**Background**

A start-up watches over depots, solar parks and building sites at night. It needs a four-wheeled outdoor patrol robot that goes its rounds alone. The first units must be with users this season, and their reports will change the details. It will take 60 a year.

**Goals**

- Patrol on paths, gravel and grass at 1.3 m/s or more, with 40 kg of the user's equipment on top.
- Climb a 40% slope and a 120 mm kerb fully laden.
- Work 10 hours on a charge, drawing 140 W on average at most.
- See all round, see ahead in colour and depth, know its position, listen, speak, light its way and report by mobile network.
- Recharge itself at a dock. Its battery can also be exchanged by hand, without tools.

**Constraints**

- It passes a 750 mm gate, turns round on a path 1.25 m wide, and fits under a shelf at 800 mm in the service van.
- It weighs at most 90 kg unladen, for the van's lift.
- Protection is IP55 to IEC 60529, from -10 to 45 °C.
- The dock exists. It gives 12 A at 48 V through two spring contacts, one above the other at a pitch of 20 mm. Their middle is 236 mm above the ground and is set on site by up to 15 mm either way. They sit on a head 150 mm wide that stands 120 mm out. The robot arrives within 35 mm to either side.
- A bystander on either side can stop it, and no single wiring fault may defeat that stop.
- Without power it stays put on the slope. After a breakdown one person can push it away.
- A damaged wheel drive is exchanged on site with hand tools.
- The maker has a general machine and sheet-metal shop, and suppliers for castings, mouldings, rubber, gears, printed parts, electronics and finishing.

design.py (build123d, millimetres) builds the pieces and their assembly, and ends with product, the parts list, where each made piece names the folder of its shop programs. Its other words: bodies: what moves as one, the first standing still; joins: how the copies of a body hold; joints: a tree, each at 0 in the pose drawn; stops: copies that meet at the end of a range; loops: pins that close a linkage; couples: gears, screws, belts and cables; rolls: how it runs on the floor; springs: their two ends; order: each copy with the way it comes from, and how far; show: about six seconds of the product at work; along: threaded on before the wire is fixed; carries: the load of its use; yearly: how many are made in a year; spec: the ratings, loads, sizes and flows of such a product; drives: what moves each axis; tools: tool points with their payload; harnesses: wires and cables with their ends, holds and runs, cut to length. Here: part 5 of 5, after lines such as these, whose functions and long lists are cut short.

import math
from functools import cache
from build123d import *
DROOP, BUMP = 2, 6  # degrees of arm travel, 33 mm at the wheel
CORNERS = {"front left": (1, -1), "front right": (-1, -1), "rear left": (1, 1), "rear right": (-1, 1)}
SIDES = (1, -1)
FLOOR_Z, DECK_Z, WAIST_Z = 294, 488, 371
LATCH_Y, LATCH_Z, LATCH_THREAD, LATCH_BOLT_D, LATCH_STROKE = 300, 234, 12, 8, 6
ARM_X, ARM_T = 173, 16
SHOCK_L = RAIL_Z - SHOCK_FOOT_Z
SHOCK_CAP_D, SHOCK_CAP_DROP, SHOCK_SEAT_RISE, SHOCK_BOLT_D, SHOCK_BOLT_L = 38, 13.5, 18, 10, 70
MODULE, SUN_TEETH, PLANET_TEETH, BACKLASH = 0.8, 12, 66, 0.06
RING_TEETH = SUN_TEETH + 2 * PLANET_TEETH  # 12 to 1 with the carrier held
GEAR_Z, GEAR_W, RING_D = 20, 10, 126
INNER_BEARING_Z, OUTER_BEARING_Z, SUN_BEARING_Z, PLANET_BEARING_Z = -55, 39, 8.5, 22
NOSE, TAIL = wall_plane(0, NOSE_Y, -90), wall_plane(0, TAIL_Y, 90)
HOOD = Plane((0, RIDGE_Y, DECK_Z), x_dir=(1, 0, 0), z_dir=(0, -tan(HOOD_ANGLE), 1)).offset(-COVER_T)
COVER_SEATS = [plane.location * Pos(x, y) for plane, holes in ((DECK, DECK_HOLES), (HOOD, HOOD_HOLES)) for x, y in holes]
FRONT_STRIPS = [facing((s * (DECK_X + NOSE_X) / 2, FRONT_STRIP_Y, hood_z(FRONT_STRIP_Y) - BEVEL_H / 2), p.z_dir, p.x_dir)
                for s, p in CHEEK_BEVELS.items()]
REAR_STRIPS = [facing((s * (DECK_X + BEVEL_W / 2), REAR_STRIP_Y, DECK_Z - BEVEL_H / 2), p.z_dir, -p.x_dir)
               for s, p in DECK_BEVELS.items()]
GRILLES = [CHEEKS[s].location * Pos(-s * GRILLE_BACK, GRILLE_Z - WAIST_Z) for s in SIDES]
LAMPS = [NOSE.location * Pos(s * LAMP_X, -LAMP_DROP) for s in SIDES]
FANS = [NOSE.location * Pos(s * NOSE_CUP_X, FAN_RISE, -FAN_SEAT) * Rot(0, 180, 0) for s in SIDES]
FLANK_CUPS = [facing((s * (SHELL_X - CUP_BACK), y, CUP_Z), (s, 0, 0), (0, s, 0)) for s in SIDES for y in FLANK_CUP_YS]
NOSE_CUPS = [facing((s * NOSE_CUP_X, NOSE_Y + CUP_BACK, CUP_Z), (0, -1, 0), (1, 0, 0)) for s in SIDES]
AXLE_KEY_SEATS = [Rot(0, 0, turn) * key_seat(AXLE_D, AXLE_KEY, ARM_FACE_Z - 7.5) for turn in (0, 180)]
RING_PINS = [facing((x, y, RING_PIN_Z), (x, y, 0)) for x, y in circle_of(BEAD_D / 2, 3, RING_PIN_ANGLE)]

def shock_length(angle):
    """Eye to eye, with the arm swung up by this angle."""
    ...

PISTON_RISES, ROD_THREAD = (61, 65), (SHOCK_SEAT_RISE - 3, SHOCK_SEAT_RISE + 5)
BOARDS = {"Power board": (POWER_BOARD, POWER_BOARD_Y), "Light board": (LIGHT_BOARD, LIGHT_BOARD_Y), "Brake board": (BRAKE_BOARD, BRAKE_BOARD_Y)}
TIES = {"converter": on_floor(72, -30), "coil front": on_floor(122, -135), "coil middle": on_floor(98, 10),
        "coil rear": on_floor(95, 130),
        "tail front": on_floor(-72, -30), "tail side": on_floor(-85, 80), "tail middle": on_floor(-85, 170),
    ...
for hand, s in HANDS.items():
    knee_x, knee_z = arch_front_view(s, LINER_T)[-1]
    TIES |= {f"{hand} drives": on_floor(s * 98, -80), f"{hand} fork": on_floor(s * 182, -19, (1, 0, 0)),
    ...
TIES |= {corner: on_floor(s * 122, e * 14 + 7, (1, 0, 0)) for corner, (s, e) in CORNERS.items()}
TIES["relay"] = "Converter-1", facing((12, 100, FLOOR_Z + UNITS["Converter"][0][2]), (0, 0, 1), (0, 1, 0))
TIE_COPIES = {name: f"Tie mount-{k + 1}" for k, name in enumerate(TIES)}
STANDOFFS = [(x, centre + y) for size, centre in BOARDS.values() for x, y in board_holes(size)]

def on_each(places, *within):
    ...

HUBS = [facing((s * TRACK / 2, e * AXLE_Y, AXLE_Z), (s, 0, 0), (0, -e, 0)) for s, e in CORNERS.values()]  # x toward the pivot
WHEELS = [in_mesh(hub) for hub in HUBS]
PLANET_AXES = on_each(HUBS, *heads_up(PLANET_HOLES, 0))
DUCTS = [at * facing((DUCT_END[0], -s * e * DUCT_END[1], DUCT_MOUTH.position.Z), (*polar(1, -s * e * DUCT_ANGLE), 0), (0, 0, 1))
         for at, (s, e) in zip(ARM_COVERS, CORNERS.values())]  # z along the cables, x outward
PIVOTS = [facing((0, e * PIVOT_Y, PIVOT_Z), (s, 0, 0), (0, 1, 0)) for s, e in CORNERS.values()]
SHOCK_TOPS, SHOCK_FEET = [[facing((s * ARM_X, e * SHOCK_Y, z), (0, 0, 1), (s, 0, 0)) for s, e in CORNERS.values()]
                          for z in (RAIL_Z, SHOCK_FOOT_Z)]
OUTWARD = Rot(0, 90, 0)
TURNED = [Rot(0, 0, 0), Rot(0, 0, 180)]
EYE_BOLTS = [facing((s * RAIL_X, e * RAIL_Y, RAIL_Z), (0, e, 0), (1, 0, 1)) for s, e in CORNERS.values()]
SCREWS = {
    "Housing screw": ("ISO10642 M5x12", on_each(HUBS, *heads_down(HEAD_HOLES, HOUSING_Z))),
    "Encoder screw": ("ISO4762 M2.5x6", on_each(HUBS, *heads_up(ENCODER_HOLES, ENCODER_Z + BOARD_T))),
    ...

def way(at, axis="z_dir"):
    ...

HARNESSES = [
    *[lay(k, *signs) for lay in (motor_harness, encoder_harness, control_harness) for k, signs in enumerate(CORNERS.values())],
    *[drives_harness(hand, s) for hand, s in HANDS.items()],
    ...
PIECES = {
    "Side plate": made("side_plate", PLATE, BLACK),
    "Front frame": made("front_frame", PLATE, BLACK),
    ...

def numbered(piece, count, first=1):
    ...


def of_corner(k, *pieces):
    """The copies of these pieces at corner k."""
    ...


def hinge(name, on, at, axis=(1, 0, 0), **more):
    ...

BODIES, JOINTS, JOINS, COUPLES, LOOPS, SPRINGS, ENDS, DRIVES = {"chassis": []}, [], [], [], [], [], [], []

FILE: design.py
for k, (corner, (side, end)) in enumerate(CORNERS.items()):
    n = k + 1
    arm, wheel, rotor, damper, rod = [f"{corner} {body}" for body in ("arm", "wheel", "rotor", "damper", "damper rod")]
    BODIES[arm] = of_corner(k, "Swing arm", "Arm bush", "Pivot hub", "Pivot hub screw", "Pivot bearing outer", "Arm cover", "Arm cover screw",
                            "Axle", "Axle bung", "Axle key", "Axle nut", "Axle sleeve", "Motor housing", "Housing screw", "Encoder board",
                            "Encoder screw", "Motor stator", "Motor windings", "Gear plate", "Gear plate screw", "Sun bearing outer",
                            "Pilot bearing outer", "Planet pin", "Planet bearing inner", "Planet carrier", "Outboard bearing inner",
                            "Inboard bearing inner", "Holding brake", "Holding brake screw", "Wheel brake", "Brake release lever",
                            "Brake cover", "Brake anchor screw", "Stator pin", "Gear plate pin", "Bearing shim", "Duct grommet")
    BODIES[wheel] = of_corner(k, "Hub shell", "Hub cover", "Hub cover screw", "Ring gear", "Outboard bearing outer", "Inboard bearing outer",
                              "Ring gear pin", "Hub O-ring", "Shaft seal", "Tyre valve", "Tyre", "Wheel brake disc")
    BODIES[rotor] = of_corner(k, "Sun shaft", "Rotor hub", "Rotor key", "Motor rotor", "Magnet holder", "Encoder magnet", "Sun bearing inner",
                              "Pilot bearing inner", "Holding brake disc")
    BODIES[damper] = of_corner(k, "Damper body", "Rebound buffer")
    BODIES[rod] = of_corner(k, "Damper rod", "Damper fork", "Bump stop", "Lower damper bolt", "Coil spring")
    # The arm stands where its spring balances the ground's push on the wheel.
    JOINTS += [hinge(arm, "chassis", PIVOTS[k] * Pos(0, 0, ARM_X), (end, 0, 0), range=[-DROOP, BUMP], holds_by="load"),
               hinge(wheel, arm, HUBS[k]), hinge(rotor, arm, HUBS[k] * Pos(0, 0, GEAR_Z)), hinge(damper, "chassis", SHOCK_TOPS[k]),
               {"name": rod, "type": "slide", "on": damper, "moves": rod, "at": list((SHOCK_FEET[k] * Pos(0, 0, PISTON_RISES[0])).position),
                "axis": [0, 0, 1], "range": [SHOCK_L - shock_length(-DROOP), SHOCK_L - shock_length(BUMP)]}]
    for j in range(3 * k + 1, 3 * k + 4):
        planet = f"planet {j}"
        BODIES[planet] = [f"Planet gear-{j}", f"Planet bearing outer-{j}"]
        JOINTS.append(hinge(planet, arm, PLANET_AXES[j - 1] * Pos(0, 0, PLANET_BEARING_Z + 4)))
        COUPLES.append({"follows": planet, "drive": wheel, "ratio": RING_TEETH / PLANET_TEETH, "between": [f"Planet gear-{j}", f"Ring gear-{n}"]})
    COUPLES.append({"follows": rotor, "drive": planet, "ratio": -PLANET_TEETH / SUN_TEETH, "between": [f"Sun shaft-{n}", f"Planet gear-{j}"]})
    LOOPS.append({"between": [rod, arm], "at": list(SHOCK_FEET[k].position), "axis": [1, 0, 0]})
    SPRINGS.append({"copy": f"Coil spring-{n}", "from": [rod, list((SHOCK_FEET[k] * Pos(0, 0, SHOCK_SEAT_RISE)).position)],
                    "to": [damper, list((SHOCK_TOPS[k] * Pos(0, 0, -SHOCK_CAP_DROP)).position)]})
    # Rubber ends the travel both ways: over the last 2 mm at the wheel in droop, and the last 4 in bump.
    ENDS += [{"joint": arm, "at": -DROOP, "between": [f"Damper rod-{n}", f"Rebound buffer-{n}"]},
             {"joint": arm, "at": BUMP, "between": [f"Bump stop-{n}", f"Damper body-{n}"]}]
    DRIVES.append({"joint": wheel, "by": [f"Motor stator-{n}", f"Motor rotor-{n}"], "rated": 49, "peak": 84, "speed": 540, "brake": True})
    # Retaining compound keeps the upper damper bolt from turning with its nut, and seals its hole and the axle sleeve's bore.
    JOINS.append([f"Upper damper bolt-{n}", f"Rail-{SIDES.index(side) + 1}", "glue"])
    for a, b, how in (("Pivot bearing outer", "Pivot hub", "press"), ("Arm bush", "Swing arm", "press"), ("Axle bung", "Axle", "press"),
                      ("Motor stator", "Motor housing", "glue"), ("Stator pin", "Motor housing", "press"),
                      ("Gear plate pin", "Gear plate", "press"), ("Duct grommet", "Arm cover", "press"),
                      ("Motor rotor", "Rotor hub", "glue"), ("Rotor hub", "Sun shaft", "glue"),
                      ("Magnet holder", "Sun shaft", "glue"), ("Encoder magnet", "Magnet holder", "glue"),
                      ("Sun bearing inner", "Sun shaft", "press"),
                      ("Sun bearing outer", "Gear plate", "press"), ("Pilot bearing inner", "Sun shaft", "press"),
                      ("Pilot bearing outer", "Planet carrier", "press"), ("Planet pin", "Gear plate", "press"),
                      ("Planet pin", "Planet carrier", "press"), ("Planet bearing inner", "Planet pin", "press"),
                      ("Planet bearing outer", "Planet gear", "press"), ("Ring gear", "Hub shell", "press"),
                      ("Ring gear pin", "Hub shell", "glue"), ("Axle sleeve", "Axle", "glue"),
                      ("Outboard bearing outer", "Hub shell", "press"),
                      ("Inboard bearing outer", "Hub cover", "press"), ("Shaft seal", "Hub cover", "press"), ("Tyre", "Hub shell", "press")):
        seats = of_corner(k, b)
        JOINS += [[copy, seats[i % len(seats)], how] for i, copy in enumerate(of_corner(k, a))]

# Sealant beds the lower box's plates, the charging bars, the camera panel and the screws that pass an outer wall; aerials, lamps, buttons
# and sockets sit on the gaskets that they come with. Neither is drawn or listed as a join
# The axle nuts, and the screws into metal in hubs and suspension, take thread lock too; the gears run in grease
# Liners, nose frame, cups, LED bars and grilles lie on 0.5 mm of elastic polyurethane adhesive, but are drawn touching
LINERS = [f"{corner.capitalize()} liner-1" for corner in CORNERS]
JOINS += [[copy, "Shell-1", "glue"] for copy in [*LINERS, "Nose frame-1", *numbered("Screw cup", 4)]]
JOINS += [[copy, "Shell-1", "glue"] for piece in ("Front LED bar", "Rear LED bar", "Speaker grille") for copy in numbered(piece, 2)]
JOINS += [[f"{end} light strip-{n}", f"{end} LED bar-{n}", "glue"] for end in ("Front", "Rear") for n in (1, 2)]
# The inserts are melted in, not pressed cold
JOINS += [[copy, "Shell-1", "press"] for copy in numbered("Shell insert", len(COVER_SEATS))]
JOINS += [[copy, "Mast-1", "press"] for copy in numbered("Mast insert", 4)]
JOINS += [["Speaker-1", "Speaker grille-1", "glue"], ["Speaker-2", "Speaker grille-2", "glue"], ["Microphone-1", "Mast-1", "glue"],
          ["Deck gasket-1", "Deck-1", "glue"], ["Hood gasket-1", "Hood-1", "glue"], ["Door gasket-1", "Battery door-1", "glue"],
          ["Floor gasket-1", "Floor plate-1", "glue"], ["Panel gasket-1", "Charging panel-1", "glue"]]
JOINS += [[copy, "Bulkhead-1", "glue"] for copy in numbered("Battery buffer", 2)]
JOINS += [[f"Bracket nut-{n}", f"Shell bracket-{n}", "press"] for n in range(1, 7)]
JOINS += [[TIE_COPIES[name], carrier, "glue"] for name, (carrier, _) in TIES.items()]


# ---------------------------------------------------------------- order of assembly
ABOVE, BELOW, AHEAD, BEHIND = (0, 0, 1), (0, 0, -1), (0, -1, 0), (0, 1, 0)


def put(names, way=None, travel=40):
    """One step, or none if this corner has no such copy."""
    names = [names] if isinstance(names, str) else names
    return [{"put": names, **({"from": [round(v, 5) for v in way], "travel": travel} if way else {})}] if names else []


def put_along(names, places, sign=1, travel=40):
    """Steps for copies that come in along the z axes of their places."""
    ways = {}
    for name, at in zip(names, places):
        ways.setdefault(tuple(round(sign * v, 5) + 0.0 for v in Plane(at).z_dir), []).append(name)
    return [step for way, group in ways.items() for step in put(group, way, travel)]


def drive_in(kind, k=None):
    standard, places = SCREWS[kind]
    names = numbered(kind, len(places)) if k is None else of_corner(k, kind)
    return put_along(names, [places[int(name.rpartition("-")[2]) - 1] for name in names], travel=float(standard.split("x")[1]) + 12)


def bench(name, steps, way, travel):
    """A group that is built aside and then fitted."""
    return [{"group": name, "steps": steps}, *put(f"@{name}", way, travel)]


def stick_on(carrier):
    names = [name for name, (on, _) in TIES.items() if on == carrier]
    if carrier == "Shell-1":  # up through the open bottom, then out to the wall
        return [{"put": [TIE_COPIES[name]], "path": [[130 * v for v in way(TIES[name][1])], [0, 0, -170]]} for name in names]
    return put_along([TIE_COPIES[name] for name in names], [TIES[name][1] for name in names], travel=12)


def corner_steps(k, corner, side):
    out, inward, toward_pivot = (side, 0, 0), (-side, 0, 0), tuple(Plane(HUBS[k]).x_dir)
    from_pivot = tuple(-Plane(HUBS[k]).x_dir)

    def fit(way, travel, *pieces):
        return put(of_corner(k, *pieces), way, travel)

    def bearing(place, way, travel=40):
        return fit(way, travel, f"{place} bearing inner", f"{place} bearing outer")

    planets = [step for j in range(3 * k + 1, 3 * k + 4) for step in bench(
        f"planet {j}", [*put(f"Planet gear-{j}"), *put([f"Planet bearing inner-{j}", f"Planet bearing outer-{j}"], out)], out, 40)]
    gears = [*fit(None, 0, "Gear plate"), *fit(from_pivot, 20, "Gear plate pin"), *bearing("Sun", out),
             *fit(out, 60, "Sun shaft"), *fit(toward_pivot, 20, "Rotor key"),
             *fit(inward, 50, "Rotor hub"), *fit(inward, 50, "Motor rotor"), *fit(inward, 20, "Magnet holder"),
             *fit(inward, 20, "Encoder magnet"), *fit(out, 40, "Planet pin"),
             *planets, *bench(f"{corner} carrier", [*fit(None, 0, "Planet carrier"), *bearing("Pilot", inward)], out, 30)]
    rim = [*fit(None, 0, "Hub shell"), *bearing("Outboard", inward, 100),
           *put_along(of_corner(k, "Ring gear pin"), on_each([WHEELS[k]], *RING_PINS)), *fit(inward, 80, "Ring gear"), *fit(out, 40, "Tyre valve"),
           *fit(inward, 130, "Tyre"), *fit(inward, 40, "Hub O-ring")]
    cover = [*fit(None, 0, "Hub cover"), *bearing("Inboard", out), *fit(inward, 20, "Shaft seal")]
    motor = [*fit(None, 0, "Axle"), *fit(inward, 150, "Motor housing"), *drive_in("Housing screw", k), *fit(from_pivot, 20, "Stator pin"),
             *fit(out, 70, "Motor stator", "Motor windings"), *fit(inward, 20, "Axle bung"), *fit(out, 60, "Encoder board"),
             *drive_in("Encoder screw", k), *fit(out, 60, "Holding brake", "Holding brake disc"), *drive_in("Holding brake screw", k),
             *bench(f"{corner} gears", gears, out, 60), *drive_in("Gear plate screw", k), *fit(out, 20, "Bearing shim"),
             *bench(f"{corner} rim", rim, out, 130), *bench(f"{corner} cover", cover, inward, 110), *drive_in("Hub cover screw", k),
             *fit(inward, 80, "Axle sleeve"), *fit(inward, 80, "Wheel brake", "Wheel brake disc", "Brake release lever"),
             *fit(inward, 80, "Brake cover"), *put_along(of_corner(k, "Axle key"), on_each([HUBS[k]], *AXLE_KEY_SEATS), travel=20)]
    inner, outer = [[f"Pivot bearing {ring}-{2 * k + j}" for ring in ("inner", "outer")] for j in (1, 2)]
    damper = [*fit(None, 0, "Damper body", "Damper rod", "Rebound buffer"), *fit(BELOW, 30, "Bump stop"), *fit(BELOW, 75, "Coil spring"),
              *fit(BELOW, 30, "Damper fork")]
    arm = [*fit(None, 0, "Swing arm"), *fit(out, 30, "Arm bush"), *fit(out, 60, "Pivot hub"), *drive_in("Pivot hub screw", k),
           *put(inner, inward), *fit(out, 70, "Pivot spacer"), *put(outer, out), *bench(f"{corner} shock", damper, ABOVE, 40),
           *fit(out, 45, "Lower damper bolt"), *bench(f"{corner} hub motor", motor, out, 90), *fit(inward, 30, "Axle nut"),
           *drive_in("Brake anchor screw", k), *fit(inward, 50, "Arm cover"), *drive_in("Arm cover screw", k),
           *fit(tuple(Plane(DUCTS[k]).z_dir), 20, "Duct grommet")]
    return [*bench(f"{corner} corner", arm, out, 210), *fit(out, 30, "Pivot collar"), *fit(out, 30, "Pivot nut"), *fit(out, 14, "Damper nut"),
            *fit(ABOVE, 30, "Cable gland")]


LEFT_RIGHT = on_each(TURNED, OUTWARD)
NOSE_OUT = tuple(NOSE.z_dir)
SLIDE_SCREWS = numbered("Slide screw, thread lock", 8)
LOWER_BOX = [
    *put("Bulkhead-1"), *put("Battery socket-1", BEHIND), *drive_in("Socket screw"), *put(numbered("Battery buffer", 2), BEHIND),
    *put_along(numbered("Side plate", 2), LEFT_RIGHT), *put("Front frame-1", AHEAD), *drive_in("Cross member screw"),
    *put_along(numbered("Rail", 2), LEFT_RIGHT), *drive_in("Rail screw"), *put_along(numbered("Gusset", 4), PIVOTS, travel=60),
    *drive_in("Gusset screw"), *put_along(numbered("Upper damper bolt", 4), PIVOTS, -1, 100), *put_along(numbered("Eye bolt", 4), EYE_BOLTS),
    *put_along(numbered("Pivot pin", 4), PIVOTS), *drive_in("Pivot pin screw"),
    *[step for n, s in enumerate(SIDES, 1) for step in put([f"Battery latch-{n}", f"Battery latch bolt-{n}"], (s, 0, 0))],
    *bench("belly", [*put("Belly plate-1"), *put(numbered("Battery slide", 2), ABOVE), *put(SLIDE_SCREWS[:4], ABOVE)], BELOW, 40),
    *drive_in("Belly screw, thread lock"),
    *bench("floor", [*put("Floor plate-1"), *put(numbered("Grommet", 2), ABOVE),
                     *put(numbered("Battery slide", 2, 3), BELOW), *put(SLIDE_SCREWS[4:], BELOW),
                     *put(numbered("Deck post", 4), ABOVE), *drive_in("Post screw, thread lock")], ABOVE, 40),
    *put(numbered("Outrigger", 2), BELOW), *drive_in("Floor screw, thread lock"), *drive_in("Gusset top screw"),
    *[step for n, at in enumerate(FLANK_CUPS + NOSE_CUPS, 1) for step in bench(
        f"bracket {n}", [*put(f"Shell bracket-{n}"), *put_along([f"Bracket nut-{n}"], [at], -1)], ABOVE, 40)],
    *drive_in("Bracket screw, thread lock"), *put("Floor gasket-1", ABOVE)]
ELECTRICS = [
    *put([*numbered("Servo drive", 4), "Converter-1", "Safety relay-1", "Brake chopper-1", "Contactor-1"], ABOVE, 110),
    *drive_in("Floor unit screw, nylon patch"), *stick_on("Floor plate-1"), *stick_on("Converter-1"),
    *put(numbered("Standoff", len(STANDOFFS)), ABOVE), *put([f"{board}-1" for board in BOARDS], ABOVE), *drive_in("Board screw"),
    *bench("charging panel", [*put("Charging panel-1"), *put("Panel gasket-1", BEHIND), *put(numbered("Charging bar", 2), AHEAD),
                              *put(numbered("Bar sleeve", 4), BEHIND), *drive_in("Bar screw"),
                              *put(["Charge lamp-1", "Charge lamp lens-1"], AHEAD), *put(["Charger socket-1", "Charger socket cap-1"], AHEAD),
                              *put(["Charge lamp nut-1", "Socket nut-1"], BEHIND)], AHEAD, 70), *drive_in("Panel screw, thread lock")]
TRAY = [
    *put(numbered("Post stud", 4), ABOVE),
    *bench("tray", [*put("Electronics tray-1"), *put(["Computer-1", "Router-1", "Satellite receiver-1", "Inertial unit-1"], ABOVE),
                    *put("Fan-3", ABOVE), *drive_in("Computer fan screw"),
                    *drive_in("Tray unit screw, thread lock"), *stick_on("Electronics tray-1")], ABOVE, 40),
    *put(numbered("Deck post", 4, 5), ABOVE)]
NOSE_GROUP = [
    *put("Nose frame-1"), *put(["Depth camera-1", "Depth camera window-1"], NOSE_OUT), *drive_in("Camera screw"),
    *put_along(numbered("Vent filter", 2), FANS), *put_along(numbered("Fan", 2), FANS), *drive_in("Fan screw")]
SHELL_GROUP = [
    *put("Shell-1"), *put_along(numbered("Shell insert", len(COVER_SEATS)), COVER_SEATS), *bench("nose", NOSE_GROUP, tuple(-NOSE.z_dir), 60),
    *put(LINERS, BELOW, 90), *put_along(numbered("Screw cup", 4), FLANK_CUPS, -1),
    *put_along(numbered("Front LED bar", 2) + numbered("Rear LED bar", 2), FRONT_STRIPS + REAR_STRIPS, -1, 20),
    *put_along(numbered("Front light strip", 2) + numbered("Rear light strip", 2), FRONT_STRIPS + REAR_STRIPS),
    *[step for n, at in enumerate(GRILLES, 1) for step in bench(
        f"speaker {n}", [*put(f"Speaker grille-{n}"), *put_along([f"Speaker-{n}"], [at], -1)], Plane(at).z_dir, 50)],
    *put(["Head lamp-1", "Head lamp lens-1"], NOSE_OUT), *put(["Head lamp-2", "Head lamp lens-2"], NOSE_OUT),
    *put_along(numbered("Head lamp nut", 2), LAMPS, -1, 18),
    *put(["Power button-1", "Reset button-1", "Brake release button-1", "User socket-1"], tuple(TAIL.z_dir)),
    *put([*numbered("Panel nut", 3, 5), "Socket nut-2"], tuple(-TAIL.z_dir)),
    *put("Camera panel-1", NOSE_OUT), *put("Camera bezel-1", NOSE_OUT), *drive_in("Bezel screw"), *stick_on("Shell-1"),
    *stick_on("Front left liner-1"), *stick_on("Front right liner-1")]
MAST_GROUP = [
    *put("Mast-1"), *put(numbered("Mast insert", 4), BELOW), *put("Mast O-ring-1", BELOW), *put("Microphone-1", AHEAD),
    *bench("lidar", [*put("Mast top-1"), *put("Spigot O-ring-1", BELOW), *put("Mast O-ring-2", ABOVE),
                     *put(["Lidar base-1", "Lidar window-1", "Lidar cap-1"], ABOVE), *drive_in("Lidar screw")], ABOVE, 40),
    *drive_in("Seat screw")]
DECK_GROUP = [
    *put("Deck-1"), *put("Deck gasket-1", BELOW), *put("Deck frame-1", BELOW), *drive_in("Payload screw, nylon patch"),
    *bench("mast", MAST_GROUP, ABOVE, 40), *drive_in("Mast screw"),
    *put(["Dome aerial-1", *numbered("Deck cap", 2)], ABOVE), *put(["Emergency stop button-1", "Emergency stop head-1"], ABOVE),
    *put(["Emergency stop button-2", "Emergency stop head-2"], ABOVE), *put(["Dome nut-1", *numbered("Panel nut", 4)], BELOW), *stick_on("Deck-1")]
ORDER = [
    *LOWER_BOX, *ELECTRICS, *[step for k, (corner, (side, _)) in enumerate(CORNERS.items()) for step in corner_steps(k, corner, side)], *TRAY,
    *bench("shell", SHELL_GROUP, ABOVE, 220), *put_along(numbered("Shell washer", 6), FLANK_CUPS + NOSE_CUPS), *drive_in("Shell screw"),
    *bench("deck", DECK_GROUP, ABOVE, 60), *drive_in("Deck screw"), *drive_in("Deck frame screw, thread lock"),
    *bench("hood", [*put("Hood-1"), *put("Hood gasket-1", tuple(-HOOD.z_dir))], tuple(HOOD.z_dir), 40), *drive_in("Hood screw"),
    {**put("Battery-1", BEHIND, 620)[0], "aside": {f"Battery latch bolt-{n}": [s * LATCH_STROKE, 0, 0] for n, s in enumerate(SIDES, 1)}},
    *bench("door", [*put("Battery door-1"), *put("Door gasket-1", AHEAD)], BEHIND, 80),
    *put(numbered("Thumb screw", 4), BEHIND)]


def arms(*angles):
    return {f"{corner} arm": angle for corner, angle in zip(CORNERS, angles)}


PAYLOAD_AT = [0, 80, DECK_Z]
RIDE = BUMP - 1  # the travel on the springs alone, short of the rubber
product = {
    "name": "Four-wheel skid-steered outdoor patrol robot",
    "yearly": 60,
    "pieces": PIECES,
    "bodies": BODIES,  # stop heads, buttons, fans and brake levers move inside their bought units and have no joints
    "joins": JOINS,
    "joints": JOINTS,
    "stops": ENDS,
    "loops": LOOPS,
    "couples": COUPLES,
    "springs": SPRINGS,
    "drives": DRIVES,
    "tools": [{"on": "Deck-1", "at": PAYLOAD_AT, "payload_kg": 40}],
    "carries": [{"on": ["Deck-1"], "newtons": 400}],
    "rolls": {"along": [0, -1, 0], "wheels": [[f"{corner} wheel", f"Tyre-{k + 1}"] for k, corner in enumerate(CORNERS)]},
    "harnesses": HARNESSES,
    "order": ORDER,
    "show": [{"light": True, "seconds": 0.4}, {"move": {"roll": 200}, "seconds": 0.8},
             *[{"move": {"roll": roll, **arms(*angles)}, "seconds": 0.7, "steady": True} for roll, angles in (
                 (400, (RIDE, RIDE, 0, 0)), (680, (0, 0, 0, 0)), (950, (0, 0, RIDE, RIDE)), (1150, (RIDE, 0, 0, RIDE)), (1300, (0, 0, 0, 0)))],
             {"move": {"roll": 0}, "seconds": 2}],
    "spec": {"size": [670, 873, 692], "grams": 75000, "volts": 48, "watts": 140, "run_hours": 10, "ip": 55,
             "use": "vehicle, outdoor", "celsius": [-10, 45], "loads": [{"on": "Deck-1", "newtons": 400, "way": [0, 0, -1], "at": PAYLOAD_AT}]},
}
